**Ride-on floor scrubber built on a farm tractor**

**Who needs it**
- Operators of hangars, car parks and factory halls who wash large hard floors with one driver.
- Small walk-behind scrubbers take too many passes and too many refills.

**Goals**
- Scrub a path at least 1.6 m wide in one pass, with brushes turning at 150 to 200 rpm.
- Lay detergent solution at a rate the driver sets from the seat, from nothing to at least 15 l/min.
- Pick the water up again and leave no standing water, wheel tracks included.
- Carry at least 600 litres of usable solution. The dirty-water side must take back a full load.
- Silt can be raked out of every tank.

**Limits**
- At most 4.1 m long, 2.3 m wide and 2.2 m high.
- At most 3,000 kg with empty tanks.
- Everything that touches the floor lifts at least 60 mm clear for ramps and sills.
- The driver, 1,000 N, steps up over the side of the machine.
- Daily use in water and detergent.

**The tractor (bought complete, not to be cut or welded)**
- 1,650 kg, 33 kW, 12 V. Wheelbase 2,200 mm; the nose is 2,612 mm ahead of the rear axle.
- Tyres 830 mm diameter in front and 1,300 mm behind; 2,077 mm across the rear tyres.
- Rear axle housing 125 mm square, centred 650 mm up. Engine sump 530 mm up.
- Power take-off at the rear, 650 mm up: 1 3/8 inch, six splines, 435 rpm.
- Oil pump 21 l/min, relief at 172 bar.
- Lift arms at the rear, with pins 328 mm behind the axle and 965 mm up.
- Tapped holes: M12 and M8 in the gearbox and axle-housing sides, M10 in the dash. An 11 mm hole in the left footplate.

**Volume**
- 40 machines a year. Processes and suppliers are open.

**Design reasoning**

### What the floor and the tractor fix

The tractor offers two power sources. The pump gives 21 l/min × 172 bar = 6.0 kW of oil, and the power take-off (PTO) gives up to 33 kW at 435 rpm. The brushes need slow, strong rotation under the machine, so they take the oil. The suction fan needs thousands of rpm behind the axle, so it takes the PTO.

The load cases are a dirty-water tank filled to the brim behind the axle (7,000 N of water), a driver on the step (1,000 N), a jammed brush, and a deck that catches while it is being lifted.

### Fitting brushes and 1,300 litres of tank round a tractor

| Choice | Taken | Alternative | Why it loses |
|---|---|---|---|
| Brush deck | Between the axles | Ahead of the nose | 3,665 + 770 = 4,435 mm, over 4.1 m |
| Clean water | Two tanks arched over the rear wheels | One block with the dirty tank | Another 450 mm of tank puts 680 kg of solution 1,220 mm behind the axle: 680 × 1,220 / 2,200 = 380 kg off the steered wheels |
| Brush layout | Four of 457 mm, staggered | Four in one row | They need gaps, which leave unscrubbed strips |
| Oil circuit | Four motors in series | Smaller ones in parallel | Oil takes the easiest path, so a loaded brush stalls while a free one races |
| Fan drive | Two belt stages | One stage | 85 mm × 11.5 = a 978 mm pulley in a 380 mm recess |

There are 1,135 mm between front and rear tyres, less what the steered wheels sweep. The deck is 770 mm long. Its brushes sit 440 mm apart across the machine and 200 mm apart along it. They overlap by 17 mm in the path, yet stay 26 mm clear of each other. The path is 3 × 440 + 457 = 1,777 mm.

### Turning four brushes on 21 l/min

Motors of 118 cm³ give 21,000 / 118 = 178 rpm. In series all four get the same flow, so a lightly loaded brush cannot run away. Shared pressure gives 43 bar and about 80 N·m each before losses; 70 N·m is the working load. If one brush jams, the whole 172 bar falls on its motor: 118 cm³ × 17.2 MPa / 2π = 323 N·m. The hubs, pins and drive arms must take that. The key's seat in the hub is the tightest spot: 323,000 / 12.5 / (32 × 3) = 269 MPa, against a yield of 305 for C45. The relief valve's overshoot must be measured before release.

Each brush rocks about 5° on a cross pin to follow the floor. The deck's moment about its pivot is 3.9 kN·m, so its weight presses with 3,900 / 1.285 = 3.0 kN, or 760 N per brush.

### Lifting the deck under a low sump

Two long links swing the deck about a shaft below the rear axle. A 40/20 cylinder pulls a crossbar, and two roller chains run from it over sprockets to the links. Chains only pull, so the deck can float down as the bristles wear. Lifting takes 54 mm of the 80 mm stroke; the rest is for floating.

The chains act 690 mm from the pivot and need 3,900 / 0.69 = 5.7 kN. The cylinder's 942 mm² gives 16.2 kN at relief. If the deck catches, that bends the crossbar at its centre hole: 8,100 × 218 / 6,525 mm³ = 271 MPa, which S355 takes with its yield of 345. The lift stops at 4.5°, with 35 mm left between the deck covers and the sump.

### Water down by gravity, back up by air

Solution falls from the cross-connected tanks through two ball valves, worked together by one handle beside the seat. Four tubes lead it into the open centres of the brushes.

Two squeegees behind the rear tyres' contact with the floor span 1,860 mm, 41 mm beyond the brushes on each side. Each has a notched front blade that lets air and water in, and a plain V-shaped rear blade that leads water to the hose. The tractor's lift arms raise both.

The fan runs at 435 × (280/80) × (280/85) = 5,015 rpm. Its 290 m³/h through two 45 mm bores moves at about 25 m/s. The drive sits in a recess in the front of the dirty-water tank, and slots in its post tighten the belts. A float switch warns the driver, then a caged ball shuts the fan's inlet.

The fan's relief valve opens at 0.15 bar. Two baffles divide the 1,150 mm walls into bays of 383 mm, where 3 mm sheet sees about 0.015 × 383² / (2 × 3²) = 122 MPa. 

### Hanging the load without cutting the tractor

Two 100 × 50 × 5 rails hang under the rear axle on plates and U-bolts, and bolt to the gearbox in front. The rear tank, about 9 kN when filled to the brim, has its centre 600 mm behind the hangers: 9,000 × 600 / 2 / 34,700 mm³ = 78 MPa per rail. S355 leaves room for bumps and for the side tanks' rear ties.

### Forty a year: sheet, stock sections and welds

That volume does not repay moulds or press tools.

| Pieces | Material | Process | What it asks of the shape |
|---|---|---|---|
| Tanks, baffles | S235, 3 mm | Laser, brake, rolled arch, weld, paint | One thickness, simple bends |
| Deck covers, turbine cover, lids | S235, 2 or 3 mm | Laser, brake, paint | Relief at corners |
| Rails, cross members, outrigger | S355 hollow section | Saw, drill, weld, paint | Spacer tubes where bolts would crush the walls |
| Hangers, deck back, deck and drag links | S355, 10 mm | Laser, bend, tap, weld, paint | Play at the pivots |
| Deck plate, ribs, rims; squeegee bodies | S235, 10 and 6 mm | Laser, bend, tap, weld, paint | Flat parts, few bends |
| Hubs, pivot shaft, countershaft | C45 | Turn or saw, cut keyways, zinc plate | Plain diameters |
| Feed and exhaust tubes | S235, 2 mm wall | Bend, paint | One radius per tube |
| Blades; skirts and gaskets | Natural rubber; EPDM | Cut from sheet | Flat outlines |

Bought parts include the tractor, motors, brushes, cylinder, spool valve, fan, bearings, pulleys, belts, chains, ball valves, float shut-off, drains, casters, hinges, mirrors, lamps, muffler, hoses and fasteners.

### Building order

1. Weld and paint the frame, tanks, deck and squeegee bodies. Fit the deck's motors, brushes, skirts and covers, and the squeegees' blades and casters.
2. Fit the lift cylinder, crossbar and solution valves to the frame. Bring the deck and squeegees up from below and slide in the pivot shaft.
3. Lower the tractor onto the frame; fit the U-bolts and gearbox bolts.
4. Fit the lift links, spool valve, exhaust, fan and belts.
5. Lower the rear tank over the drive, then add the side tanks, doors and mirrors.

### Check against the brief

- **Path 1.6 m:** met, 1,777 mm.
- **Brush speed:** met, 178 rpm before motor leakage.
- **Flow 15 l/min:** to be tested. A nearly empty tank has only about 290 mm of head above the feed tubes.
- **No standing water:** missed in turns, to be tested straight ahead. The rear tyres' outer shoulders run about 30 mm outside the blades and may leave a damp line. Each squeegee must reach 50 mm further out. On a left turn of 5 m radius the outer brush runs about 85 mm outside its blade, so the squeegees must also swing outward in turns.
- **600 litres usable:** met, about 680. Each tank holds 0.712 m² × 0.494 m = 352 litres, but 11 stay behind the crest of the wheel arch.
- **Take back a full load:** missed. The float shuts the fan at about 0.626 m² × 0.95 m = 590 litres, some 90 short. The tank and the rails under it must be 130 mm longer: 1.314 × 0.95 × 130 = 162 litres more, a tenth above a full load, and 3,795 mm overall. Filled to the brim, it is then 2.1 kN heavier and puts 11,100 × 665 / 2 / 34,700 = 106 MPa in each rail.
- **Rake out silt:** missed in part. The door openings start 83 to 88 mm above the tank floors, so the last layer must be flushed out. No door reaches the upper sides of the rear tank's baffles or the pockets behind the wheel arches. The openings must start at the floors, the rear tank's in its sides, clear of the bumper, and each baffle and pocket needs a door.
- **Size:** met, 3,665 × 2,077 × 1,988 mm. A seated driver's head is higher, at about 2.1 m.
- **Mass:** met, 2,630 kg. The front weights and other changes must fit in the 370 kg left.
- **60 mm lift:** missed in one case. The skirts clear by 73 mm, freely hanging brushes by about 75 and the squeegees by 120. A brush that sticks at its tilt stop with the low side to the rear clears by only 56. The chains must be 6 mm shorter: 5° of lift adds 8 mm here and costs 14 mm at the sump. The resulting 64 mm must be measured with the dirty tank full, when the rear tyres sink.
- **Driver's step:** to be tested. A steady 1,000 N gives about 190 MPa in the 3 mm covers between supports, against a yield of 235, which leaves little for a hard step. They will feel springy. They must be 4 mm tread plate: 190 × (3/4)² = 107 MPa, with grip when wet.
- **Daily water and detergent:** missed. The tanks are only painted, and the feed tubes are bare steel inside, which will rust. The tubes and tanks must be stainless, as no lining can be laid properly between the baffles of a closed tank.
- **Tractor not cut or welded:** met, with U-bolts, clamps and its own holes.

Other weak spots:
- The rear tank's top has no brace. A strip across its 544 mm would reach 247 MPa at 0.15 bar; the recess shortens the real span, so it needs a vacuum test. The longer tank makes that 379 MPa, so a rib must halve the span. The fan pulls the floor up just as hard, so the floor must be fastened to the rails.
- Dirty water up to the float's level takes about 590 × 740 / 2,200 = 200 kg off the front axle, so steering on ramps must be tried. The longer tank makes it 750 × 805 / 2,200 = 274 kg, so weights must be clamped to the front axle's beam, sized by weighing that axle.
- The work lamp's wires pass about 10 mm behind the bumper, where a wall can crush them. They must go through a grommeted hole in the tank's rear flange and the bumper's top leg.

Not yet in the model that follows:
- Release waits for the covers, front weights, rear tank with its rib, floor fastening and rails, squeegees, doors, lamp wires, and stainless tanks and tubes.
- The chains can be set at assembly.

design.py (build123d, millimetres) builds the pieces and their assembly, and ends with product, the parts list, where each made piece names the folder of its shop programs. Its other words: bodies: what moves as one, the first standing still; joins: how the copies of a body hold; joints: a tree, each at 0 in the pose drawn; loops: pins that close a linkage; couples: gears, screws, belts and cables; rolls: how it runs on the floor; cables: drawn only; order: each copy with the way it comes from, and how far; show: about six seconds of the product at work; along: threaded on before the wire is fixed; carries: the load of its use; yearly: how many are made in a year; spec: the ratings, loads, sizes and flows of such a product. Part 1 of 3:

FILE: design.py
"""Ride-on floor scrubber: tanks, brush deck, vacuum drive and squeegees on a bought farm tractor.

x runs to the rear from the rear axle, y to the driver's right."""
from math import acos, asin, atan2, cos, degrees, hypot, radians, sin, sqrt, tan

from build123d import *


SIDES = (-1, 1)
THIN, SKIN, STRIP, PLATE = 2, 3, 6, 10  # steel for covers, tanks, levers, deck and links
GASKET, SQUEEZED, WASHER, WELD_PLAY = 3, 2.5, 2.5, 0.35

# Tractor
WHEELBASE, REAR_R, FRONT_R, REAR_Y, FRONT_Y = 2200, 650, 415, 854, 740
KINGPIN_Y, STEER_ARM, STEER_LOCK = 620, (160, 35, 140), (40, 52.7)  # lock of the outer and the inner wheel
HOOD_Z, HOOD_Y, BAND_Z, SEAMS = 1170, 285, (1228, 1340), (-2225, -1300)
BOLSTER_Z, GRILLE_X, GRILLE_RAKE, HEADLAMP = 810, -2385, 23, (-2485, 110, 920)
WHEEL_AT, WHEEL_TILT, INTAKE_X = (-590, 0, 1490), 26, -2400
GEARBOX_Y, TRUMPET, PTO_Z, WARNING, MUFFLER_X, FOOTPLATE = 190, 125, 650, (-848, 180, 1300), -400, (-760, -250)
LIFT_SHAFT, LIFT_PIN = (60, 930), (328, 965)
EXHAUST_D, EXHAUST_R, TUBE_WALL = 42, 75, 2
EXHAUST = [(-1150, -200, 1075), (-1150, -390, 1075), (-1150, -390, 620), (-850, -390, 620)]
MUFFLER_L = 600
TAILPIPE = [(EXHAUST[3][0] + MUFFLER_L, -390, 620), (-95, -390, 620), (-95, -610, 620), (-95, -610, 250)]

# Frame
RAIL, RAIL_X, RAIL_Y, RAIL_TOP = (50, 100, 5), (-865, 970), 260, 470
RAIL_IN, RAIL_OUT, RAIL_Z = RAIL_Y - RAIL[0] / 2, RAIL_Y + RAIL[0] / 2, RAIL_TOP - RAIL[1] / 2
OUTRIGGER, OUTRIGGER_X, OUTRIGGER_L, CROSS_X = (80, 60, 5), -720, 1600, (-400, 516)
BUMPER, BUMPER_L, BUMPER_BOLTS = (75, 6), 1360, (-600, -150, 150, 600)
ANGLE, ANGLE_L, ANGLE_HOLES = (65, 100, 8), 80, (40, 78)
RAIL_SPACER, FOOT_SPACER, SPACER_PLAY, WELD_CHAMFER = (25, 4), (20, 3.5), 0.25, 2
PIVOT_Z, SHAFT_D, PIVOT_HOLE, COLLAR, U_BOLT, HANGER_W = 220, 30, 31, (50, 20), (71, 280), 280

# Solution tanks
TANK_X, TANK_Y, TANK_Z, TANK_L, TANK_W, TANK_H, ARCH_R = -930, 500, 530, 1370, 500, 1090, 675
TOP, AXLE = TANK_Z + TANK_H, (-TANK_X, REAR_R - TANK_Z)
NECK, NECK_WALL, NECK_AT, NECK_H, LID_SLOPE, KNUCKLE_R, HINGE_L = 220, 5, (125, 325), 35, 7, 4, 200
DOOR_AT, DOOR_FRAME, DOOR = (300, 115), (170, 125), (148, 103)
DOOR_OPENING, DOOR_SCREWS = (104, 58), (124, 79)
MIRROR_FOOT, MIRROR_ARM, MIRROR_LEAN, MIRROR_TOE, MIRROR_D, FOOT_STUDS = (-440, 750), 300, 17, 17, 160, (38, 60)
SPIGOT = [(13.5, 0), (13.5, 10), (12.5, 11), (12.5, 28), (13.5, 31), (13.5, 33), (11.5, 38)]  # beaded for 25 mm hose
SPIGOT_D, SPIGOT_BORE, OUTLETS, TIE_Z = 25, 19, ((85, 60), (140, 180)), 1120

# Recovery tank and vacuum drive
REC_X, REC_L, REC_W, REC_H = 445, 550, 1320, TOP - RAIL_TOP
CAP_L, CAP_TOP, CAP_BASE, CAP_H, CAP_STUD, LAMP_AT, LAMP_STUD = 500, 220, 450, 90, (420, 241), (420, -390), 75
NOTCH, REC_FLANGE, REC_DOORS, DRAIN_AT = (230, 380), 48, (400, 120), (450, 45)
FLOAT_X, FLOAT_PCD, FLOAT_HOLE, FLOAT_RISE, SWITCH_AT = 410, 112, 84, 54.7, (300, REC_H - 229)
BAFFLES = 2
HOSE_D, PIPE_WALL, STANDPIPES, STANDPIPE_L = 50, 2.5, (255, 450), 1120
POST_X, POST_W, POST_LEG, GUARD_STUDS = 530, 364, 66, [(y, z) for y in (-215, 215) for z in (530, 1030)]
JACK_Z, TURBINE_Z, BELT_X, PITCH_D, GROOVE_PITCH = 1100, 1490, (469.5, 502), (280, 80, 280, 85), 15
JACK_BOLTS, TURBINE_BOLTS = [(-80, 0), (80, 0)], [(y, z) for y in (-70, 70) for z in (-50, 50)]
KEYED_D, KEY, KEY_OUT, KEY_PLAY, KEY_L, KEY_X = 25, (8, 7), 3, 0.04, 56, 482  # DIN 6885 key 8 x 7
KEYWAY = KEYED_D / 2 + KEY_OUT + 0.3

# Brush deck, as it stands when lowered
DECK_X, DECK_L, DECK_W, DECK_Z, DECK_R, DECK_LIFT = -1285, 770, 1824, 160, 26, 4.5
DECK_TOP, COVER_H, COVER_IN, SKIRT_T, SKIRT_GAP = DECK_Z + PLATE, 195, 5, 5, 3
RIM_H, FLAP_L, FLAP_H, BAR_HOLES, SIDE_BAR_X, FRONT_BAR_Y = 50, 660, 135, (-275, 0, 275), 65, 400
SKIRT_SCREW_Z, COVER_SCREWS, RIB_Y = DECK_Z - RIM_H / 2, [(520, 335), (820, 335)], (-440, 0, 440)
BRUSH_D, BRUSH_H, BRUSH_BORE, BRUSH_PCD = 457, 65, 290, 370
BRUSHES = [(100 * (-1) ** k, 440 * (k - 1.5)) for k in range(4)]
SAE_A, HUB, HUB_Z, ROCK_Z, HUB_SCREW_Z, ARM = (106.4, 82.55), (66, 70), 80, 100, 132, (80, 50, 6)  # SAE A flange
FEED_D, FEED_Y, FEED_Z, FEED_R, HOSE_HOLES, GROMMET_D = 16, 80, 240, 35, [(-40, 290), (40, 290)], 36
FEED_PATH = [(DECK_L / 2 + 30, 0, FEED_Z), (0, 0, FEED_Z), (0, 0, DECK_Z - 12)]
LINK_Y, CHAIN_AT, SPROCKET, SPROCKET_R = RAIL_IN - PLATE - 7, (-690, 250), (-655, 405), 35
RAM_Z, CROSSBAR_X, CROSSBAR, RAM_BOLT, ANCHOR_L, ANCHOR_W = SPROCKET[1] + SPROCKET_R, -490, (30, 60), 45, 42, PLATE + 10
STROKE = round(-CHAIN_AT[0] * sin(radians(DECK_LIFT)))

# Solution control
VALVE_X, VALVE_BOLT, STEM_PIN_Y, CRANK_R, CRANK_Y, GUIDE_Z, HANDLE_TOP = -185, 30, 222, 45, 202, 760, 1000
CRANK_PIN = (VALVE_X - CRANK_R * cos(radians(45)), RAIL_Z - CRANK_R * sin(radians(45)))
VALVE_TUBE = (18, 2.5)
SPOOL_AT, SPOOL_Y, SPOOL_BOLTS = (-80, -200, 925), (-70, -110), (-48, 48)

# Squeegees, as they stand when lowered
TOOL_X, TOOL_Y, TOOL_L, TOOL_V, TOOL_Z, TOOL_LIFT = (560, 700), 450, 960, 74, (25, 80), 12
BLADE_T, BLADE_SCREWS, BLADE_SCREW_Z, CASTER_X, CASTER_R, SUCTION_X = 6, (80, 260, 440), 55, 155, 25, 42
CASTER_Z, CASTER_TOP, CASTER_STEM = CASTER_R + 5, 38, 35
V_ANGLE, DRAG_Y, TOOL_ANGLE_X, ROD_AT, LIFT_LINK_Y = degrees(atan2(TOOL_V, TOOL_L / 2)), 262, 15, (330, 185), 300

ADD, CUT = Mode.ADD, Mode.SUBTRACT
WAY = {"x": Vector(1, 0, 0), "y": Vector(0, 1, 0), "z": Vector(0, 0, 1)}
X, Y, Z = WAY.values()


def across(axis, at=0):
    """The sketch plane square to an axis; its coordinates are the other two, in the order x, y, z."""
    return Plane(WAY[axis] * at, Y if axis == "x" else X, -Y if axis == "y" else WAY[axis])


def raise_from(axis, span, sketch, mode):
    extrude(across(axis, span[0]) * sketch, abs(span[1] - span[0]), dir=WAY[axis] * (span[1] - span[0]), mode=mode)


def outline(corners):
    """A polygon of corners (u, v) or (u, v, radius)."""
    with BuildSketch() as s:
        Polygon(*[c[:2] for c in corners], align=None)
        for u, v, r in [c for c in corners if len(c) == 3 and c[2]]:
            fillet(s.vertices().sort_by_distance((u, v, 0))[0], r)
    return s.sketch


def prism(axis, span, corners, mode=ADD):
    raise_from(axis, span, outline(corners), mode)


def box(u, v, r=0):
    return [(u[0], v[0], r), (u[1], v[0], r), (u[1], v[1], r), (u[0], v[1], r)]


def mid(size, centre=0):
    return centre - size / 2, centre + size / 2


def rounds(axis, span, d, centres=((0, 0),), mode=ADD):
    with BuildSketch() as s, Locations(*centres):
        Circle(d / 2)
    raise_from(axis, span, s.sketch, mode)


def holes(axis, d, centres=((0, 0),), span=(-3000, 3000)):
    rounds(axis, span, d, centres, CUT)


def slots(axis, d, travel, centres):
    with BuildSketch() as s, Locations(*centres):
        SlotCenterToCenter(travel, d, rotation=90)
    raise_from(axis, (-3000, 3000), s.sketch, CUT)


def fold(axis, span, path, t, r):
    """Sheet of thickness t that lies left of the path, bent at each corner to the inside radius r."""
    normals = [Z.cross(Vector(b) - Vector(a)).normalized() for a, b in zip(path, path[1:])]
    near, far = [], []
    for point, a, b in zip(path, normals[:1] + normals, normals + normals[-1:]):
        bent, left = a is not b, a.cross(b).Z > 0
        other = Vector(point) + (a + b) * t / (1 + a.dot(b))
        near.append((*point, bent * (r + t * left)))
        far.append((other.X, other.Y, bent * (r + t * (not left))))
    prism(axis, span, near + far[::-1])


def turned(axis, corners, at=(0, 0, 0), mode=ADD):
    """A profile of corners (radius, place along the axis), revolved."""
    plane = Plane(at, x_dir=Y if axis == "x" else X, z_dir=(Y if axis == "x" else X).cross(WAY[axis]))
    revolve(plane * outline(corners), Axis(at, WAY[axis]), mode=mode)


def bar(points, d, r=0, bore=0, mode=ADD):
    """Round bar or tube through points, bent to the centre-line radius r."""
    with BuildLine() as path:
        FilletPolyline(*points, radius=r) if r else Line(*points)
    with BuildSketch(Plane(points[0], z_dir=Vector(points[1]) - Vector(points[0]))) as s:
        Circle(d / 2)
        if bore:
            Circle(bore / 2, mode=CUT)
    sweep(s.sketch, path.wire(), mode=mode)


def tube(axis, span, w, h, wall):
    """Stock rectangular hollow section."""
    prism(axis, span, box(mid(w), mid(h), 2 * wall))
    prism(axis, span, box(mid(w - 2 * wall), mid(h - 2 * wall), wall), CUT)


def polar(r, count, start=0):
    return [(r * cos(radians(start + k * 360 / count)), r * sin(radians(start + k * 360 / count))) for k in range(count)]


def swung(x, z, angle):
    """A turn about the cross axis through (x, z)."""
    return Pos(x, 0, z) * Rot(0, angle, 0) * Pos(-x, 0, -z)


def on(point, way):
    return Plane(point, z_dir=way).location


def facing(side):
    """Leaves a piece of the left side as it is, and turns it round for the right."""
    return Rot(0, 0, 90 + 90 * side)


# ---- The bought tractor


def make_hood():
    with BuildPart() as p:
        for rows, ruled in (([(HOOD_Z, -2565, -925, 0), (BAND_Z[0], -2590, -885, 0), (BAND_Z[1], -2602, -845, 0)], True),
                            ([(BAND_Z[1], -2602, -845, 0), (1375, -2575, -848, 7), (1402, -2510, -862, 27), (1420, -2370, -885, 75)], False)):
            loft([across("z", z) * outline(box((front, rear), mid(2 * (HOOD_Y - drop)), 45)) for z, front, rear, drop in rows], ruled=ruled)
        loft([across("z", z) * outline([(front, HOOD_Y + 10, 55), (front, -HOOD_Y - 10, 55), (rear, -HOOD_Y - 10), (rear, HOOD_Y + 10)])
              for z, front, rear in ((BAND_Z[0] + 1, -2600, -935), (BAND_Z[1] - 1, -2612, -895))])  # side band
        spine = [(-2520, 1385), (-2400, 1432), (SEAMS[0], 1455), (SEAMS[1], 1455), (-1150, 1480), (-1010, 1512), (-925, 1510), (-888, 1415)]
        loft([across("x", x) * outline([(-150, 1360), (150, 1360), (118, z, 14), (-118, z, 14)]) for x, z in spine], ruled=True)
        for x, low in zip(SEAMS, (HOOD_Z, BAND_Z[1])):
            prism("x", mid(4, x), box(mid(700), (low, 1600)), CUT)
            prism("x", mid(4, x), [(-278, HOOD_Z + 5), (278, HOOD_Z + 5), (278, 1385, 50), (125, 1412), (112, 1447), (-112, 1447), (-125, 1412), (-278, 1385, 50)])
        turned("z", [(0, 1400), (46, 1400), (46, 1446), (36, 1450), (36, 1510), (0, 1510)], (INTAKE_X, 0, 0))
        rounds("x", (WARNING[0] - 40, WARNING[0]), 40, [WARNING[1:]])
        holes("x", 10, [WARNING[1:]], (WARNING[0] - 15, WARNING[0]))
    return p.part


def make_intake_cap():
    with BuildPart() as p:
        turned("z", [(0, 0), (88, 0, 6), (86, 30, 30), (50, 58, 80), (0, 58)])
    return p.part


def raked(ahead, z):
    return GRILLE_X - ahead - (z - BOLSTER_Z) * tan(radians(GRILLE_RAKE))


def make_radiator_shell():
    with BuildPart() as p:
        prism("y", mid(540), [(raked(-85, BOLSTER_Z), BOLSTER_Z), (-2170, BOLSTER_Z), (-2170, HOOD_Z), (raked(-85, HOOD_Z), HOOD_Z)])
        prism("z", (BOLSTER_Z, 1010), [(-2170, -255), (-1960, -255, 25), (-1960, 255, 25), (-2170, 255)])
    return p.part


def make_grille():
    with BuildPart() as p:
        loft([across("z", z) * outline([(raked(0, z), 268, 35), (raked(0, z), -268, 35), (raked(-85, z), -268), (raked(-85, z), 268)]) for z in (BOLSTER_Z, HOOD_Z)])
    return p.part


def make_grille_bars():
    with BuildPart() as p:
        for y, width, top in [(k * HEADLAMP[1], 18, HOOD_Z) for k in range(-2, 3)] + [(0, 458, BOLSTER_Z + 8)]:
            prism("y", mid(width, y), [(raked(0, BOLSTER_Z), BOLSTER_Z), (raked(0, top), top), (raked(10, top), top), (raked(10, BOLSTER_Z), BOLSTER_Z)])
    return p.part


def make_headlamp():
    x, _, z = HEADLAMP
    with BuildPart() as p:
        prism("x", (-12, 110), box(mid(118), mid(112), 20))
        prism("y", mid(200), [(raked(10, z + h) - x, h) for h in (-80, 80)] + [(200, 80), (200, -80)], CUT)
        holes("x", 96, span=(-12, -4))
    return p.part


def make_lens():
    with BuildPart() as p:
        turned("x", [(0, 0), (48, 0), (48, -8), (30, -14, 60), (0, -14)])
    return p.part


def make_front_axle():
    with BuildPart() as p:
        prism("z", (700, BOLSTER_Z), [(-2405, 275, 70), (-2405, -275, 70), (-2290, -275), (-2290, 275)])  # bolster
        prism("z", (770, BOLSTER_Z), box((-2290, -1950), mid(550)))
        prism("y", mid(400), [(-2290, 770), (-2290, 700), (-2240, 630), (-1950, 630), (-1950, 770)])
        prism("y", mid(550), [(-2010, 770), (-2000, 690), (-1955, 690), (-1950, 770)])
        prism("x", (-2411, -2400), box((40, 175), (728, 788), 4))
        prism("x", (-2411, -2406), box((48, 167), (736, 780)), CUT)
        prism("z", (752, 766), [(-2411, 40), (-2411, -281, 76), (-2300, -281), (-2300, 40)])
        rounds("z", (715, 800), 24, [(-2352, -266)])
        prism("z", (565, 640), box(mid(112, -WHEELBASE), mid(900), 55))  # beam
        for s in SIDES:
            turned("z", [(0, 640), (42, 640), (38, 658, 10), (0, 660)], (-WHEELBASE, s * 395, 0))
            bar([(-WHEELBASE, s * 400, 600), (-WHEELBASE, s * (KINGPIN_Y - 10), FRONT_R + 55)], 52)
            rounds("z", (FRONT_R + 26, FRONT_R + 90), 64, [(-WHEELBASE, s * KINGPIN_Y)])
            holes("z", 30.4, [(-WHEELBASE, s * KINGPIN_Y)], (FRONT_R, FRONT_R + 80))
    return p.part


def make_knuckle(side):
    x, y, z = STEER_ARM
    with BuildPart() as p:
        turned("z", [(0, -30), (30, -30, 8), (30, 26), (15, 26), (15, 78), (0, 78)])
        rounds("y", (0, side * 170), 44)
        bar([(0, 0, -5), (x * 0.55, -side * y * 0.55, -5), (x, -side * y, z * 0.5), (x, -side * y, z + 20)], 22, 25)
        for s in SIDES:
            rounds("z", (z + s * 13.2, z + s * 22), 32, [(x, -side * y)])
    return p.part


def make_track_rod():
    eye = KINGPIN_Y - STEER_ARM[1]
    with BuildPart() as p:
        rounds("y", mid(2 * eye), 22)
        rounds("z", mid(26), 44, [(0, -eye), (0, eye)])
        holes("z", 22.4, [(0, -eye), (0, eye)])
    return p.part


def make_front_wheel():
    with BuildPart() as p:
        turned("y", [(0, -112), (38, -112, 22), (38, -88), (50, -88), (50, -66), (116, -66), (136, -38), (185, -38), (192, -52), (218, -52), (227, -76), (247, -76), (247, -68), (230, -68),
                     (230, 68), (247, 68), (247, 76), (227, 76), (218, 40), (192, 40), (185, 26), (136, 26), (118, 5), (48, 5), (42, 50), (22.2, 50), (22.2, -52), (0, -52)])
        rounds("y", (-80, -66), 22, polar(76, 6))
    return p.part


def make_front_tyre():
    side = [(230, 68), (250, 68), (285, 82), (320, 88), (355, 86), (385, 78), (402, 65), (FRONT_R - 4, 44), (FRONT_R, 12)]
    with BuildPart() as p:
        turned("y", side + [(r, -y) for r, y in side[::-1]])
        for y, floor in ((-58, 395), (-21, 405), (21, 405), (58, 395)):
            turned("y", box((floor, 440), mid(8, y)), mode=CUT)
    return p.part


def make_rear_wheel():
    with BuildPart() as p:
        turned("y", [(0, -52), (66, -52), (72, -46), (72, -32), (245, -32), (270, -50), (328, -58), (338, -70), (340, -120), (352, -124), (357, -150), (380, -150), (380, -142), (360, -142),
                     (360, 142), (380, 142), (380, 150), (352, 150), (340, -20), (130, -10), (130, 20), (0, 20)])
        rounds("y", (-54, -32), 28, polar(102, 8, 22.5))
    return p.part


def make_rear_tyre():
    count, half, groove = 36, 45, 7
    side = [(360, 142), (384, 142), (430, 161), (485, 171), (545, 170), (593, 152), (620, 108), (REAR_R - 17, 55), (REAR_R - 10, 0)]
    profile = side + [(r, -y) for r, y in side[-2::-1]]
    with BuildPart() as p:
        turned("y", profile)
    diamonds = []
    for row, (a, b, c) in enumerate(zip(profile[3:-5], profile[4:], profile[5:])):
        along, long = Vector(c[0] - a[0], c[1] - a[1]).normalized(), b[0] * tan(radians(180 / count)) - groove
        top = Plane(b, along, Z.cross(along)).offset(min(8, 2 + 3 * row, 26 - 3 * row)) * outline([(half, 0), (0, long), (-half, 0), (0, -long)])
        diamond = Solid.extrude(top.face(), along.cross(Z) * 25)
        diamonds += [Rot(0, (k + row / 2 + 0.25) * 360 / count, 0) * diamond for k in range(count)]
    return p.part.fuse(*diamonds)


def make_rear_shaft():
    with BuildPart() as p:
        rounds("y", mid(2 * (REAR_Y - 20)), 70)
        for s in SIDES:
            rounds("y", (s * (REAR_Y - 42), s * (REAR_Y - 20)), 240)
    return p.part


def make_engine():
    with BuildPart() as p:
        prism("x", (-1950, -1115), box(mid(340), (BOLSTER_Z, HOOD_Z), 15))
        prism("x", (-1950, -1480), box((-205, 0), (1030, HOOD_Z), 15))  # head
        rounds("x", (-1950, -1870), 130, [(-200, 910)])  # alternator drive
        rounds("y", (-200, -170), 80, [(-1660, 958)])
        bar([(-1750, -160, 850), (-1750, -202, 850), (-1190, -202, 830), (-1160, -202, 960), (-1160, -160, 960)], 14, 20)  # fuel lines
        bar([(-1520, -160, 1000), (-1520, -202, 1000), (-1430, -202, 840)], 10, 20)
    return p.part


def make_engine_covers():
    x, y, z = EXHAUST[0]
    with BuildPart() as p:
        prism("y", (-184, -170), [(-1440, 870, 20), (-1200, 870, 20), (-1200, 1000, 20), (-1470, 1000, 20)])
        prism("y", (-184, -170), box((-1400, -1130), (990, 1090), 20))
        prism("x", (-1470, -1115), box((-215, -170), (1105, 1150), 18))  # exhaust manifold
        rounds("y", (-186, -170), 70, [(x, z + 10)])
        rounds("y", (y, -170), EXHAUST_D, [(x, z)])
    return p.part


def make_air_cleaner():
    with BuildPart() as p:
        turned("x", [(0, -2170), (80, -2170), (80, -1955, 12), (0, -1955)], (0, -190, 1090))
    return p.part


def make_alternator():
    with BuildPart() as p:
        turned("x", [(0, 0), (70, 0, 8), (70, 105, 15), (0, 105)])
    return p.part


def make_oil_filter():
    with BuildPart() as p:
        turned("y", [(0, 0), (50, 0), (50, -85, 8), (0, -90)])
    return p.part

def make_driveline():
    with BuildPart() as p:
        prism("x", (-1950, -1115), box(mid(380), (738, BOLSTER_Z), 6))  # crankcase
        prism("x", (-1950, -1115), box(mid(330), (530, 750), 25))  # sump
        for x in (-1420, -1330):
            prism("z", (570, 738), box(mid(30, x), mid(356), 10))
        turned("x", [(0, -1115), (240, -1115), (240, -1090), (228, -1085), (200, -900, 30), (0, -900)], (0, 0, 755))  # clutch housing
        prism("x", (-920, -300), box(mid(2 * GEARBOX_Y), (540, 875), 18))
        prism("z", (875, 900), box((-800, -520), mid(300), 25))
        prism("y", mid(300), [(-890, 870), (-800, 870), (-830, 1050, 40), (-925, HOOD_Z), (-990, HOOD_Z), (-930, 1050)])  # dash pedestal
        prism("x", (-300, 380), box(mid(400), (490, 870), 45))  # rear axle housing
        prism("z", (860, 1000), box((-150, 200), mid(400), 8))  # lift cover
        prism("z", (1000, 1110), box((-150, 100), mid(300), 20))
        prism("y", mid(1040), [(x, z, 20 if z > REAR_R else 5) for x, z, r in box(mid(TRUMPET), mid(TRUMPET, REAR_R))])
        rounds("y", mid(2 * (REAR_Y - 44)), 120, [(0, REAR_R)])
        for s in SIDES:
            prism("z", (690, 700), box(FOOTPLATE, (s * 180, s * 470), 8))  # footplates
            holes("y", 12, [(OUTRIGGER_X, TANK_Z + h) for h in ANGLE_HOLES], (s * GEARBOX_Y, s * (GEARBOX_Y - 25)))
        bar([(-840, 5 - GEARBOX_Y, 600), (-840, -250, 600), (-765, -250, 772)], 24, 30)  # clutch pedal
        prism("y", (-300, -210), [(-795, 778), (-735, 752), (-730, 764), (-790, 790)])
        rounds("y", (0, CRANK_Y), 30, [(CRANK_PIN[0], GUIDE_Z)])
        holes("y", 8, [(CRANK_PIN[0], GUIDE_Z)], (CRANK_Y, CRANK_Y - 16))
        holes("y", 12, [(SPOOL_AT[0] + x, SPOOL_AT[2]) for x in SPOOL_BOLTS], (SPOOL_AT[1], SPOOL_AT[1] + 20))
        holes("z", 11, [(MUFFLER_X, EXHAUST[3][1])])
        holes("y", 70.4, [(0, REAR_R)])
        holes("y", 50.4, [LIFT_SHAFT])
        holes("x", 45.4, [(0, PTO_Z)], (300, 380))
    return p.part


def make_column():
    with BuildPart() as p:
        turned("z", [(0, -540), (24, -540), (24, -150), (34, -140), (34, -115), (12, -115), (12, -80), (0, -80)])
        add((Pos(WHEEL_AT) * Rot(0, WHEEL_TILT, 0)).inverse() * make_driveline(), mode=CUT)
    return p.part


def make_steering_wheel():
    with BuildPart() as p:
        turned("z", [(205 + r, z) for r, z in polar(16, 12, 15)])
        turned("z", [(0, -78), (12.2, -78), (12.2, -115), (36, -115), (48, -55, 12), (0, -50)])
        for x, y in polar(1, 3, 50):
            bar([(30 * x, 30 * y, -80), (200 * x, 200 * y, -3)], 20)
    return p.part


def make_gear_lever():
    with BuildPart() as p:
        turned("z", [(0, 0), (60, 0), (55, 20), (34, 28), (20, 95), (0, 95)])
        bar([(0, 0, 20), (130, 0, 325)], 15)
        with Locations((130, 0, 325)):
            Sphere(22)
    return p.part


def make_seat():
    with BuildPart() as p:
        prism("y", mid(460), [(-280, 0, 25), (210, 0, 30), (240, 300, 28), (165, 300, 28), (130, 90, 40), (-280, 110, 45)])
        fillet(p.faces().filter_by(Axis.Y).edges(), 20)
    return p.part


def make_battery():
    with BuildPart() as p:
        prism("z", (0, 170), box(mid(120), mid(300), 6))
        rounds("y", (150, 170), 16, [(-35, 130), (35, 130)])
    return p.part


def make_fuse_block():
    with BuildPart() as p:
        prism("y", mid(16), box(mid(36), (-40, 16), 5))
        holes("y", 16)
    return p.part


def spline_stub(span, play=0, mode=ADD):
    """ISO 500 type 1 power take-off: 1 3/8 inch, six splines."""
    rounds("x", span, 28 + play, mode=mode)
    for k in range(3):
        raise_from("x", span, Rot(0, 0, 60 * k) * outline(box(mid(34 + play), mid(8.6 + play))), mode)


def make_pto_stub():
    with BuildPart() as p:
        rounds("x", (302, 410), 45)
        spline_stub((410, 485))
    return p.part


def make_lift_arms():
    x, z = LIFT_PIN[0] - LIFT_SHAFT[0], LIFT_PIN[1] - LIFT_SHAFT[1]
    face = LIFT_LINK_Y - PLATE / 2 - 1
    with BuildPart() as p:
        rounds("y", mid(2 * face), 50)
        for s in SIDES:
            rounds("y", (s * 201, s * face), 76)
            prism("y", (s * (face - 28), s * face), [(0, -32), (x + 28, z - 26, 22), (x + 28, z + 26, 22), (0, 32)])
            rounds("y", (s * face, s * (face + 40)), SHAFT_D, [(x, z)])
    return p.part


# ---- Frame


def make_rail():
    with BuildPart() as p:
        tube("x", RAIL_X, *RAIL)
        holes("y", 12.5, [(VALVE_X, 0)])
        holes("y", 5, [(VALVE_X + s * VALVE_BOLT, 0) for s in SIDES])
        holes("y", RAIL_SPACER[0] + SPACER_PLAY, [(SPROCKET[0], SPROCKET[1] - RAIL_Z)])
    return p.part


def make_cross_member():
    with BuildPart() as p:
        tube("y", mid(2 * RAIL_IN), *RAIL)
        holes("x", 24, [(0, RAM_Z - RAIL_Z)])
        holes("x", RAIL_SPACER[0] + SPACER_PLAY, [(s * RAM_BOLT, RAM_Z - RAIL_Z) for s in SIDES])
    return p.part


def make_outrigger():
    with BuildPart() as p:
        tube("y", mid(OUTRIGGER_L), *OUTRIGGER)
        holes("z", FOOT_SPACER[0] + SPACER_PLAY, [(0, s * (TANK_Y - h)) for s in SIDES for h in ANGLE_HOLES])
    return p.part


def make_pipe(length, d=HOSE_D, wall=PIPE_WALL, bevel=0):
    with BuildPart() as p:
        rounds("z", (0, length), d)
        if bevel:
            chamfer(p.edges().filter_by(GeomType.CIRCLE), bevel)
        holes("z", d - 2 * wall)
    return p.part


def make_rail_spacer():
    return make_pipe(RAIL[0], *RAIL_SPACER, WELD_CHAMFER)


def make_foot_spacer():
    return make_pipe(OUTRIGGER[1], *FOOT_SPACER, WELD_CHAMFER)


def make_bumper():
    leg, wall = BUMPER
    with BuildPart() as p:
        prism("y", mid(BUMPER_L), [(0, 0), (leg, 0), (leg, wall), (wall, wall), (wall, leg), (0, leg)])
        holes("z", 13, [(REC_X + REC_L + REC_FLANGE / 2 - RAIL_X[1], y) for y in BUMPER_BOLTS])
    return p.part


def make_bracket():
    short, long, wall = ANGLE
    with BuildPart() as p:
        prism("x", mid(ANGLE_L), [(0, 0), (short, 0), (short, wall), (wall, wall), (wall, long), (0, long)])
        holes("y", 13, [(0, h) for h in ANGLE_HOLES])
    return p.part


def make_hanger():
    top, reach = REAR_R - TRUMPET / 2 - PIVOT_Z, U_BOLT[1] - RAIL_IN + PLATE
    with BuildPart() as p:
        fold("x", mid(HANGER_W), [(0, -50), (0, top), (-reach - 30, top)], PLATE, 2 * PLATE)
        for s in SIDES:
            prism("y", mid(50), [(s * HANGER_W / 2, 130), (s * 45, -50), (s * HANGER_W / 2, -50)], CUT)
        holes("y", PIVOT_HOLE)
        holes("z", 18, [(s * U_BOLT[0], -reach) for s in SIDES])
    return p.part


def make_u_bolt():
    with BuildPart() as p:
        bar([(-U_BOLT[0], 0, -165), (-U_BOLT[0], 0, 8), (U_BOLT[0], 0, 8), (U_BOLT[0], 0, -165)], 16, 24)
    return p.part


def make_shaft(length):
    with BuildPart() as p:
        rounds("y", mid(length), SHAFT_D)
        chamfer(p.edges().filter_by(GeomType.CIRCLE), 1)
    return p.part


def make_pivot_shaft():
    return make_shaft(2 * DRAG_Y + 50)


def make_collar():
    d, width = COLLAR
    with BuildPart() as p:
        rounds("z", mid(width), d)
        chamfer(p.edges().filter_by(GeomType.CIRCLE), 1)
        holes("z", SHAFT_D + 0.2)
        holes("x", 8, span=(0, d))
    return p.part


# ---- Solution tanks


def stud_holes(place, studs):
    return [tuple((place.inverse() * stud).position)[:2] for stud in studs]


def arch_height(r, x):
    return AXLE[1] + sqrt(r**2 - (x - AXLE[0]) ** 2)


def make_tank_shell(side):
    with BuildPart() as p:
        fold("y", (side * SKIN, side * (TANK_W - SKIN)), [(TANK_L, arch_height(ARCH_R, TANK_L)), (TANK_L, TANK_H), (0, TANK_H), (0, SKIN)], SKIN, SKIN)
        prism("z", mid(20, TANK_H), box(mid(NECK - 20, NECK_AT[0]), mid(NECK - 20, side * NECK_AT[1]), 10), CUT)
        prism("x", mid(20), box(mid(DOOR_OPENING[0], side * DOOR_AT[0]), mid(DOOR_OPENING[1], DOOR_AT[1]), 8), CUT)
        holes("z", 8 + WELD_PLAY, stud_holes(TANKS[side > 0], MIRROR_STUDS[side + 1:side + 3]))
    return p.part


def make_tank_outer_side():
    with BuildPart() as p:
        prism("y", mid(SKIN), [(0, 0), (AXLE[0] - ARCH_R, 0), (AXLE[0] - ARCH_R, AXLE[1]), (TANK_L, AXLE[1]), (TANK_L, TANK_H, 2 * SKIN), (0, TANK_H, 2 * SKIN)])
        holes("y", 2 * ARCH_R, [AXLE])
    return p.part


def make_tank_inner_side():
    x, z = AXLE[0] - 130, AXLE[1] + 110
    with BuildPart() as p:
        prism("y", mid(SKIN), [(0, 0), (x, 0, 30), (x, z, 60), (TANK_L, z, 30), (TANK_L, TANK_H, 2 * SKIN), (0, TANK_H, 2 * SKIN)])
        holes("y", 16, [(REC_X - TANK_X - h, TIE_Z - TANK_Z) for h in ANGLE_HOLES])
    return p.part


def make_tank_arch():
    end = degrees(acos((TANK_L - SKIN - AXLE[0]) / (ARCH_R + SKIN)))
    with BuildPart() as p:
        with BuildSketch(Plane.XZ):
            with BuildLine():
                Line((-ARCH_R, SKIN - AXLE[1]), (-ARCH_R, 0))
                CenterArc((0, 0), ARCH_R, 180, end - 180)
                offset(amount=SKIN, side=Side.LEFT)
            make_face()
        extrude(amount=TANK_W / 2 - SKIN, both=True)
    return p.part


def make_tank_floor():
    with BuildPart() as p:
        prism("z", mid(SKIN), box((0, AXLE[0] - ARCH_R), (SKIN, TANK_W - SKIN)))
        holes("z", SPIGOT_BORE, OUTLETS)
    return p.part


def make_spigot():
    with BuildPart() as p:
        turned("z", [(SPIGOT_BORE / 2, 0), *SPIGOT, (SPIGOT_BORE / 2, SPIGOT[-1][1])])
    return p.part


def make_neck():
    rise = NECK * tan(radians(LID_SLOPE))
    with BuildPart() as p:
        tube("z", (0, 2 * NECK_H), NECK, NECK, NECK_WALL)
        prism("x", mid(2 * NECK), [(-NECK, NECK_H - rise), (NECK, NECK_H + rise), (NECK, 200), (-NECK, 200)], CUT)
    return p.part


def make_lid():
    half, lip, inset = NECK / 2 + 3 + THIN, THIN - 15, 2 * THIN + 1
    with BuildPart() as p:
        fold("y", (inset - half, NECK / 2 - 3), [(half, lip), (half, THIN), (-half, THIN), (-half, lip)], THIN, THIN)
        fold("x", mid(2 * (half - inset)), [(0, THIN), (-half, THIN), (-half, lip)], THIN, THIN)
    return p.part


def make_hinge_leaf(fixed):
    """Half of a piano hinge, about its pin: the fixed leaf hangs down, the other lies on the lid."""
    with BuildPart() as p:
        leaf = (-KNUCKLE_R, 1.5 - KNUCKLE_R)
        prism("x", mid(HINGE_L), box(leaf, (-32, -8)) if fixed else box((-32, -8), leaf))
        for k in (-2, 0, 2) if fixed else (-1, 1):
            span = mid(HINGE_L / 5 - 0.4, k * HINGE_L / 5)
            prism("x", span, box(leaf, (-8, 0)) if fixed else box((-8, 0), leaf))
            rounds("x", span, 2 * KNUCKLE_R)
        rounds("x", mid(HINGE_L - 1), 4 if fixed else 4.2, mode=ADD if fixed else CUT)
    return p.part


def door_plate(size, r, t, screw_d):
    prism("z", (0, t), box(mid(size[0]), mid(size[1]), r))
    holes("z", screw_d, [c[:2] for c in box(mid(DOOR_SCREWS[0]), mid(DOOR_SCREWS[1]))])
    prism("z", (0, t), box(mid(DOOR_OPENING[0]), mid(DOOR_OPENING[1]), 8), CUT)


def make_door_frame():
    with BuildPart() as p:
        door_plate(DOOR_FRAME, 4, PLATE, 6)
    return p.part


def make_door_gasket():
    with BuildPart() as p:
        door_plate(DOOR, 3, GASKET, 6.6)
    return p.part


def make_door():
    with BuildPart() as p:
        prism("z", (0, STRIP), box(mid(DOOR[0]), mid(DOOR[1]), 3))
        with Locations((0, 0, STRIP)), GridLocations(*DOOR_SCREWS, 2, 2):
            CounterSinkHole(3.3, 6.72, counter_sink_angle=90)  # flush ISO 10642 screws
    return p.part


def make_mirror_arm():
    lean = radians(MIRROR_LEAN)
    with BuildPart() as p:
        fold("x", mid(30), [(-FOOT_STUDS[1] - 14, 0), (0, 0), (MIRROR_ARM * sin(lean), MIRROR_ARM * cos(lean))], PLATE, 2 * PLATE)
        with Locations(Rot(-MIRROR_LEAN, 0, 0)), Locations(*[(s * 20, 0, MIRROR_ARM / 2 + 40) for s in SIDES]):
            Box(20, 3 * PLATE, MIRROR_ARM, mode=CUT)
        holes("z", 9, [(0, -y) for y in FOOT_STUDS])
    return p.part


def make_mirror():
    r = MIRROR_D / 2
    with BuildPart() as p:
        turned("x", [(0, 16), (r - 12, 22, 4), (r, 38), (r, 44), (r - 4, 44), (r - 4, 41), (0, 41)])
        prism("x", (-14, 20), box(mid(20), (-22, 8), 3))
        prism("z", (-30, 0), box(mid(20), mid(PLATE)), CUT)
    return p.part


def make_mirror_glass():
    with BuildPart() as p:
        rounds("x", (41, 43), MIRROR_D - 11)
    return p.part


# ---- Recovery tank


def recovery_plan(length, rear_r):
    w, (deep, wide), r = REC_W / 2, NOTCH, 2 * SKIN
    return [(0, -w), (length, -w, rear_r), (length, w, rear_r), (0, w), (0, wide / 2, r), (deep, wide / 2, SKIN), (deep, -wide / 2, SKIN), (0, -wide / 2, r)]


def make_recovery_floor():
    with BuildPart() as p:
        prism("z", (0, SKIN), recovery_plan(REC_L + REC_FLANGE, 15))
        holes("z", HOSE_D + WELD_PLAY, [(STANDPIPES[0], s * STANDPIPES[1]) for s in SIDES])
        holes("z", 13, [(REC_L + REC_FLANGE / 2, y) for y in BUMPER_BOLTS])
    return p.part


def make_recovery_top():
    with BuildPart() as p:
        prism("z", (-SKIN, 0), recovery_plan(REC_L, 2 * SKIN))
        holes("z", FLOAT_HOLE, [(FLOAT_X, 0)])
        holes("z", 8 + WELD_PLAY, stud_holes(CAP, [stud for stud, t in STUDS[:4]]))
    return p.part


def make_recovery_front():
    w, (deep, wide) = REC_W / 2, NOTCH
    with BuildPart() as p:
        fold("z", (SKIN, REC_H - SKIN), [(0, w), (0, wide / 2), (deep, wide / 2), (deep, -wide / 2), (0, -wide / 2), (0, -w)], SKIN, SKIN)
        holes("x", 22, [SWITCH_AT])
        holes("x", 8 + WELD_PLAY, GUARD_STUDS)
    return p.part


def make_recovery_back():
    w = REC_W / 2
    with BuildPart() as p:
        fold("z", (SKIN, REC_H - SKIN), [(SKIN, -w), (REC_L, -w), (REC_L, w), (SKIN, w)], SKIN, SKIN)
        holes("y", 52, [DRAIN_AT])
        for s in SIDES:
            prism("x", mid(20, REC_L), box(mid(DOOR_OPENING[0], s * REC_DOORS[0]), mid(DOOR_OPENING[1], REC_DOORS[1]), 8), CUT)
    return p.part


def make_baffle():
    w, (deep, wide), l = REC_W / 2 - SKIN, NOTCH, REC_L - SKIN
    half = [(deep + SKIN, wide / 2 + SKIN, 2 * SKIN), (SKIN, wide / 2 + SKIN, 15), (SKIN, w, 15), (l, w, 15)]
    with BuildPart() as p:
        prism("z", mid(SKIN), half + [(x, -y, r) for x, y, r in half[::-1]])
        holes("z", HOSE_D + 3, [(STANDPIPES[0], s * STANDPIPES[1]) for s in SIDES])
        holes("z", 150, [(FLOAT_X, y) for y in (-520, -260, 0, 260, 520)] + [(130, s * y) for s in SIDES for y in (320, 540)])
    return p.part


def make_standpipe():
    return make_pipe(STANDPIPE_L)


def float_flange(t, screw_d, bore=FLOAT_HOLE):
    rounds("z", (0, t), FLOAT_PCD + 28)
    holes("z", bore)
    holes("z", screw_d, polar(FLOAT_PCD / 2, 4, 45))


def make_float_ring():
    with BuildPart() as p:
        float_flange(PLATE, 8)
    return p.part


def make_float_gasket():
    with BuildPart() as p:
        float_flange(GASKET, 9)
    return p.part


def make_float_cage():
    with BuildPart() as p:
        float_flange(9, 9, 44)
        turned("z", [(22, 0), (25, 0), (25, -164), (40, -164), (40, -294), (0, -294), (0, -291), (36, -291), (36, -174), (22, -174)])
        for axis in "xy":
            prism(axis, mid(100), box(mid(30), (-281, -184)), CUT)
        prism("z", (9, 64), box(mid(56), mid(56), 8))
        rounds("x", (-75, 0), HOSE_D, [(0, 36)])
        holes("x", 44, [(0, 36)], (-75, 0))
        holes("z", 44, span=(0, 58))
    return p.part


def make_float_ball():
    with BuildPart() as p:
        Sphere(35)
    return p.part


def make_switch_socket():
    with BuildPart() as p:
        turned("z", box((10.65, 14.3), (0, 24)))  # 1/2 inch NPT half coupling
    return p.part


def make_level_switch():
    with BuildPart() as p:
        turned("z", [(0, -90), (8.5, -90, 4), (8.5, 10), (10.65, 12), (10.65, 28), (14, 28), (14, 38), (8, 38), (8, 48), (0, 48)])
    return p.part


def make_warning_lamp():
    with BuildPart() as p:
        turned("z", [(0, -12), (5, -12), (5, 0), (18, 0), (18, 22, 12), (0, 22)])
    return p.part


def make_drain_socket():
    with BuildPart() as p:
        turned("z", box((30, 36), (0, 30)))  # 2 inch NPT half coupling
    return p.part


def make_drain_valve():
    with BuildPart() as p:
        turned("z", box((25, 30), (8, 110)))
        prism("z", (40, 75), box(mid(76), (-38, 70), 15))
        rounds("y", (70, 120), 12, [(0, 57)])
        rounds("y", (120, 130), 70, [(0, 57)])
    return p.part


def make_turbine_cover():
    base, top, foot, inset = CAP_BASE / 2, CAP_TOP / 2, CAP_STUD[1] + 14, 2 * THIN + 1
    with BuildPart() as p:
        fold("x", (inset, CAP_L - inset), [(foot, THIN), (base, THIN), (top, CAP_H), (-top, CAP_H), (-base, THIN), (-foot, THIN)], THIN, THIN)
        fold("y", mid(CAP_TOP - 2 * inset), [(CAP_L, 1), (CAP_L, CAP_H), (0, CAP_H), (0, 1)], THIN, THIN)
        for x in (0, CAP_L - THIN):
            prism("x", (x, x + THIN), [(5 - base, 1), (base - 5, 1), (top + 2, CAP_H - inset - 1), (-top - 2, CAP_H - inset - 1)])
        holes("z", 9, [(CAP_STUD[0], s * CAP_STUD[1]) for s in SIDES])
    return p.part


def make_work_lamp():
    with BuildPart() as p:
        turned("x", [(0, -48), (58, -48, 50), (58, 30), (48, 30), (48, 22), (0, 22)])
    return p.part


def make_lamp_yoke():
    with BuildPart() as p:
        prism("z", (0, 3), box(mid(30), mid(2 * LAMP_STUD + 24), 6))
        for s in SIDES:
            prism("y", (s * 58, s * 61), [(-15, 3), (15, 3), (7, 70, 5), (-7, 70, 5)])
        holes("z", 9, [(0, s * LAMP_STUD) for s in SIDES])
    return p.part


# ---- Vacuum drive


def make_turbine_post():
    w = POST_W / 2
    with BuildPart() as p:
        fold("z", (0, REC_H - 40), [(STRIP - POST_LEG, -w), (STRIP, -w), (STRIP, w), (STRIP - POST_LEG, w)], STRIP, 8)
        for z, bolts in ((JACK_Z, JACK_BOLTS), (TURBINE_Z, TURBINE_BOLTS)):
            slots("x", 34, 30, [(0, z - RAIL_TOP)])
            slots("x", 13, 30, [(y, z + h - RAIL_TOP) for y, h in bolts])
    return p.part


def make_belt_guard():
    with BuildPart() as p:
        prism("x", (-THIN, 0), box(mid(NOTCH[1] + 90), (15, REC_H), 8))
        holes("x", 10, GUARD_STUDS)
        slots("x", 50, 2 * (PTO_Z - RAIL_TOP), [(0, 0)])
    return p.part


def make_turbine():
    port = TOP + PLATE + SQUEEZED + 36 - TURBINE_Z
    with BuildPart() as p:
        turned("x", [(17, 0), (110, 0), (110, 25), (155, 25), (175, 50), (175, 100), (155, 125), (95, 125), (80, 105), (0, 105), (0, 60), (17, 60)])
        rounds("x", (50, 170), HOSE_D, [(0, port)])  # inlet
        rounds("z", (-330, -150), 70, [(75, 0)])  # silencer
        holes("x", 44, [(0, port)], (80, 170))
        holes("z", 44, [(75, 0)], (-330, -160))
        holes("x", 12, TURBINE_BOLTS, (0, 20))
    return p.part


def make_turbine_shaft():
    x = BELT_X[1] - POST_X - STRIP
    with BuildPart() as p:
        rounds("x", (x - 14, 0), KEYED_D)
        rounds("x", (0, 58), 33.6)
        prism("x", mid(20, x), box(mid(KEY[0]), (0, KEYED_D / 2 + KEY_OUT)))
    return p.part


def make_bearing_housing():
    with BuildPart() as p:
        prism("x", (0, 18), box(mid(190), mid(76), 25))
        rounds("x", (0, 110), 72)
        holes("x", 40.2)
        holes("x", 12, JACK_BOLTS)
    return p.part


def make_bearing_sleeve():
    with BuildPart() as p:
        turned("x", box((KEYED_D / 2, 20), (2, 122)))
    return p.part

def make_countershaft():
    with BuildPart() as p:
        rounds("x", (KEY_X - POST_X - KEY_L / 2 - 4, STRIP + 124), KEYED_D)
        chamfer(p.edges().filter_by(GeomType.CIRCLE), 1)
        with BuildSketch(Plane.XY.offset(KEYED_D / 2 + KEY_OUT - KEY[1])), Locations((KEY_X - POST_X, 0)):
            SlotOverall(KEY_L, KEY[0])
        extrude(amount=KEY[1], mode=CUT)
    return p.part


def make_key():
    with BuildPart() as p:
        prism("z", (-KEY[1], 0), box(mid(KEY_L), mid(KEY[0]), 3.99))
    return p.part


def grooves(count):
    return [GROOVE_PITCH * (k - (count - 1) / 2) for k in range(count)]


def make_pulley(pitch_d, count, splined=False):
    r, span = pitch_d / 2, mid(GROOVE_PITCH * count + 5)
    rim = [(r + h, x + w) for x in grooves(count) for h, w in ((3, -6.5), (-11, -2), (-11, 2), (3, 6.5))]
    with BuildPart() as p:
        turned("x", [(0, span[0]), (r + 3, span[0]), *rim, (r + 3, span[1]), (0, span[1])])
        if r > 100:
            holes("x", 62, polar(JACK_BOLTS[1][0], 6))
        if splined:
            spline_stub(span, 0.1, CUT)
        else:
            holes("x", KEYED_D)
            prism("x", span, box(mid(KEY[0]), (0, KEYWAY)), CUT)
    return p.part


def make_belt(low_d, high_d, centres, count):
    """XPA V-belt of count ribs round a large pulley at the origin and a small one above it."""
    low, high = low_d / 2, high_d / 2
    slope = asin((low - high) / centres)
    y, z = cos(slope), sin(slope)
    section = [(x + w, h) for x in grooves(count) for w, h in ((-6.66, 3.5), (-3.93, -5), (3.93, -5), (6.66, 3.5))]
    with BuildPart() as p:
        with BuildLine(Plane.YZ) as path:
            ThreePointArc((-low * y, low * z), (0, -low), (low * y, low * z))
            Line((low * y, low * z), (high * y, centres + high * z))
            ThreePointArc((high * y, centres + high * z), (0, centres + high), (-high * y, centres + high * z))
            Line((-high * y, centres + high * z), (-low * y, low * z))
        sweep(Plane((0, low * y, low * z), x_dir=X, z_dir=X.cross(Vector(0, y, z))) * outline(section + [(section[-1][0], 5), (section[0][0], 5)]), path.wire())
    return p.part


# ---- Brush deck


def make_deck_plate():
    (front, rear), (left, right) = mid(DECK_L), mid(DECK_W)
    with BuildPart() as p:
        prism("z", (0, PLATE), [(front, left, DECK_R), (rear, left), (rear, right), (front, right, DECK_R)])
        holes("z", SAE_A[1] + 0.5, BRUSHES)
        holes("z", 13.5, [(x + d, y) for x, y in BRUSHES for d in mid(SAE_A[0])])
        holes("z", FEED_D + 0.4, [(0, y + FEED_Y) for x, y in BRUSHES])
    return p.part


def make_deck_back():
    with BuildPart() as p:
        prism("x", (-PLATE, 0), box(mid(DECK_W - 4 * COVER_IN), (DECK_TOP, DECK_TOP + COVER_H - 2 * SKIN - 1)))
        holes("x", FEED_D + 0.4, [(y + FEED_Y, FEED_Z) for x, y in BRUSHES])
        holes("x", GROMMET_D, HOSE_HOLES)
        holes("x", 8, [(s * y, z) for s in SIDES for y, z in COVER_SCREWS])
    return p.part


def make_deck_rib():
    front, rear = COVER_IN + 7 - DECK_L / 2, DECK_L / 2 - PLATE
    top = COVER_H - SKIN - WELD_PLAY
    with BuildPart() as p:
        prism("y", mid(PLATE), [(front, 0), (rear, 0), (rear, top), (front, top, 10)])
        for s in SIDES:
            prism("y", mid(PLATE), box((s * 20, s * 335), (40, top - 40), 20), CUT)
    return p.part


def make_grommet():
    r = GROMMET_D / 2
    with BuildPart() as p:
        turned("x", [(11, 3), (r + 2, 3), (r + 2, 0), (r, 0), (r, -PLATE), (r + 2, -PLATE), (r + 2, -PLATE - 3), (11, -PLATE - 3)])
    return p.part


def make_deck_link():
    front = DECK_X + DECK_L / 2
    with BuildPart() as p:
        prism("y", mid(PLATE), [(front, -45), (45, -45, 40), (45, 45, 40), (CHAIN_AT[0], 50, 200), (front, 50)])
        holes("y", PIVOT_HOLE)
        holes("y", 11, [(CHAIN_AT[0], CHAIN_AT[1] - PIVOT_Z)])
    return p.part


def make_deck_brace():
    front, rear, w = DECK_X + DECK_L / 2 + 15, -70, LINK_Y - PLATE / 2
    with BuildPart() as p:
        prism("z", mid(STRIP), box((front, rear), mid(2 * w)))
        prism("z", mid(STRIP), [(front + 40, 70 - w, 10), (rear - 130, 0, 10), (front + 40, w - 70, 10)], CUT)
        for s in SIDES:
            prism("z", mid(STRIP), [(front + 130, s * (w - 35), 10), (rear - 40, s * (w - 35), 10), (rear - 40, s * 35, 10)], CUT)
    return p.part


def skirt_holes(side, d, z):
    holes("y", d, [(SIDE_BAR_X + x, z) for x in BAR_HOLES])
    holes("x", d, [(side * (FRONT_BAR_Y + y), z) for y in BAR_HOLES])


def make_deck_rim():
    with BuildPart() as p:
        fold("z", mid(RIM_H), [(-DECK_L / 2, -1), (-DECK_L / 2, -DECK_W / 2), (DECK_L / 2, -DECK_W / 2)], PLATE, DECK_R - PLATE)
        skirt_holes(-1, 8, 0)
    return p.part


def make_skirt(side):
    path = [(DECK_L / 2 + 10, side * DECK_W / 2), (-DECK_L / 2, side * DECK_W / 2), (-DECK_L / 2, side)]
    with BuildPart() as p:
        fold("z", (SKIRT_GAP, DECK_TOP), path[::-side], SKIRT_T, DECK_R)
        skirt_holes(side, 9, SKIRT_SCREW_Z)
    return p.part


def make_side_flap():
    with BuildPart() as p:
        prism("y", mid(SKIN), box(mid(FLAP_L), (-20, FLAP_H - 20), 4))
        holes("y", 9, [(x, 0) for x in BAR_HOLES])
    return p.part


def make_skirt_bar():
    with BuildPart() as p:
        prism("z", (0, SKIN), box(mid(2 * BAR_HOLES[2] + 40), mid(24), 4))
        holes("z", 9, [(x, 0) for x in BAR_HOLES])
    return p.part


def make_deck_cover(side):
    front, rear, end, inset = COVER_IN - DECK_L / 2, DECK_L / 2 + SKIN, DECK_W / 2 - COVER_IN, 2 * SKIN + 1
    with BuildPart() as p:
        fold("y", (side, side * (end - inset)), [(rear, COVER_H - 50), (rear, COVER_H), (front, COVER_H), (front, 0)], SKIN, SKIN)
        fold("x", (front + inset, rear - inset), [(side * end, 0), (side * end, COVER_H), (side, COVER_H)][::side], SKIN, SKIN)
        prism("y", (side * end, side * (end - SKIN)), box((front, front + inset), (0, COVER_H - inset - 1)))
        holes("x", 9, [(side * y, z - DECK_TOP) for y, z in COVER_SCREWS], (0, DECK_L))
    return p.part


def make_feed_tube():
    with BuildPart() as p:
        bar(FEED_PATH, FEED_D, FEED_R, FEED_D - 2 * TUBE_WALL)
    return p.part


def make_motor():
    with BuildPart() as p:
        prism("z", (0, 14), [(-78, 0, 13), (0, -62, 48), (78, 0, 13), (0, 62, 48)])
        rounds("z", (-6, 0), SAE_A[1])
        rounds("z", (14, 135), 82)
        prism("z", (30, 80), box(mid(64), (-56, 0), 4))  # ports
        rounds("z", (135, 141), 12, polar(30, 7))
        holes("z", 13.5, [(x, 0) for x in mid(SAE_A[0])])
        holes("z", 35.2, span=(-6, 60))
    return p.part


def make_motor_shaft():
    shoulder = HUB_Z + HUB[1] - DECK_TOP
    with BuildPart() as p:
        rounds("z", (shoulder, 58), 35)
        rounds("z", (shoulder - 36, shoulder), KEYED_D - KEY_PLAY)
        prism("z", (shoulder - 34, shoulder - 2), box(mid(KEY[0] - KEY_PLAY), (0, KEYED_D / 2 + KEY_OUT)))
    return p.part


def make_hub():
    with BuildPart() as p:
        rounds("z", (0, HUB[1]), HUB[0])
        chamfer(p.edges().filter_by(GeomType.CIRCLE).sort_by(Axis.Z)[-1], 1)
        holes("z", KEYED_D)
        prism("z", (0, HUB[1]), box((0, KEYWAY), mid(KEY[0])), CUT)
        holes("y", 12, [(0, ROCK_Z - HUB_Z)])
        holes("x", 8, [(0, HUB_SCREW_Z - HUB_Z)], (0, HUB[0]))
    return p.part


def make_spring_pin(d, length):
    with BuildPart() as p:
        turned("z", box((d * 0.3, d / 2), mid(length)))
    return p.part


def make_drive_arm():
    w, h, wall = ARM
    with BuildPart() as p:
        prism("x", mid(BRUSH_BORE + 50), box(mid(w), (0, h)))
        prism("x", mid(BRUSH_D), box(mid(w - 2 * wall), (wall, h)), CUT)
        holes("y", 12.5, [(0, ROCK_Z - BRUSH_H - STRIP)])
    return p.part


def make_brush_plate():
    with BuildPart() as p:
        rounds("z", (0, STRIP), BRUSH_D - 27)
        holes("z", BRUSH_BORE)
        holes("z", 9, polar(BRUSH_PCD / 2, 3))
    return p.part
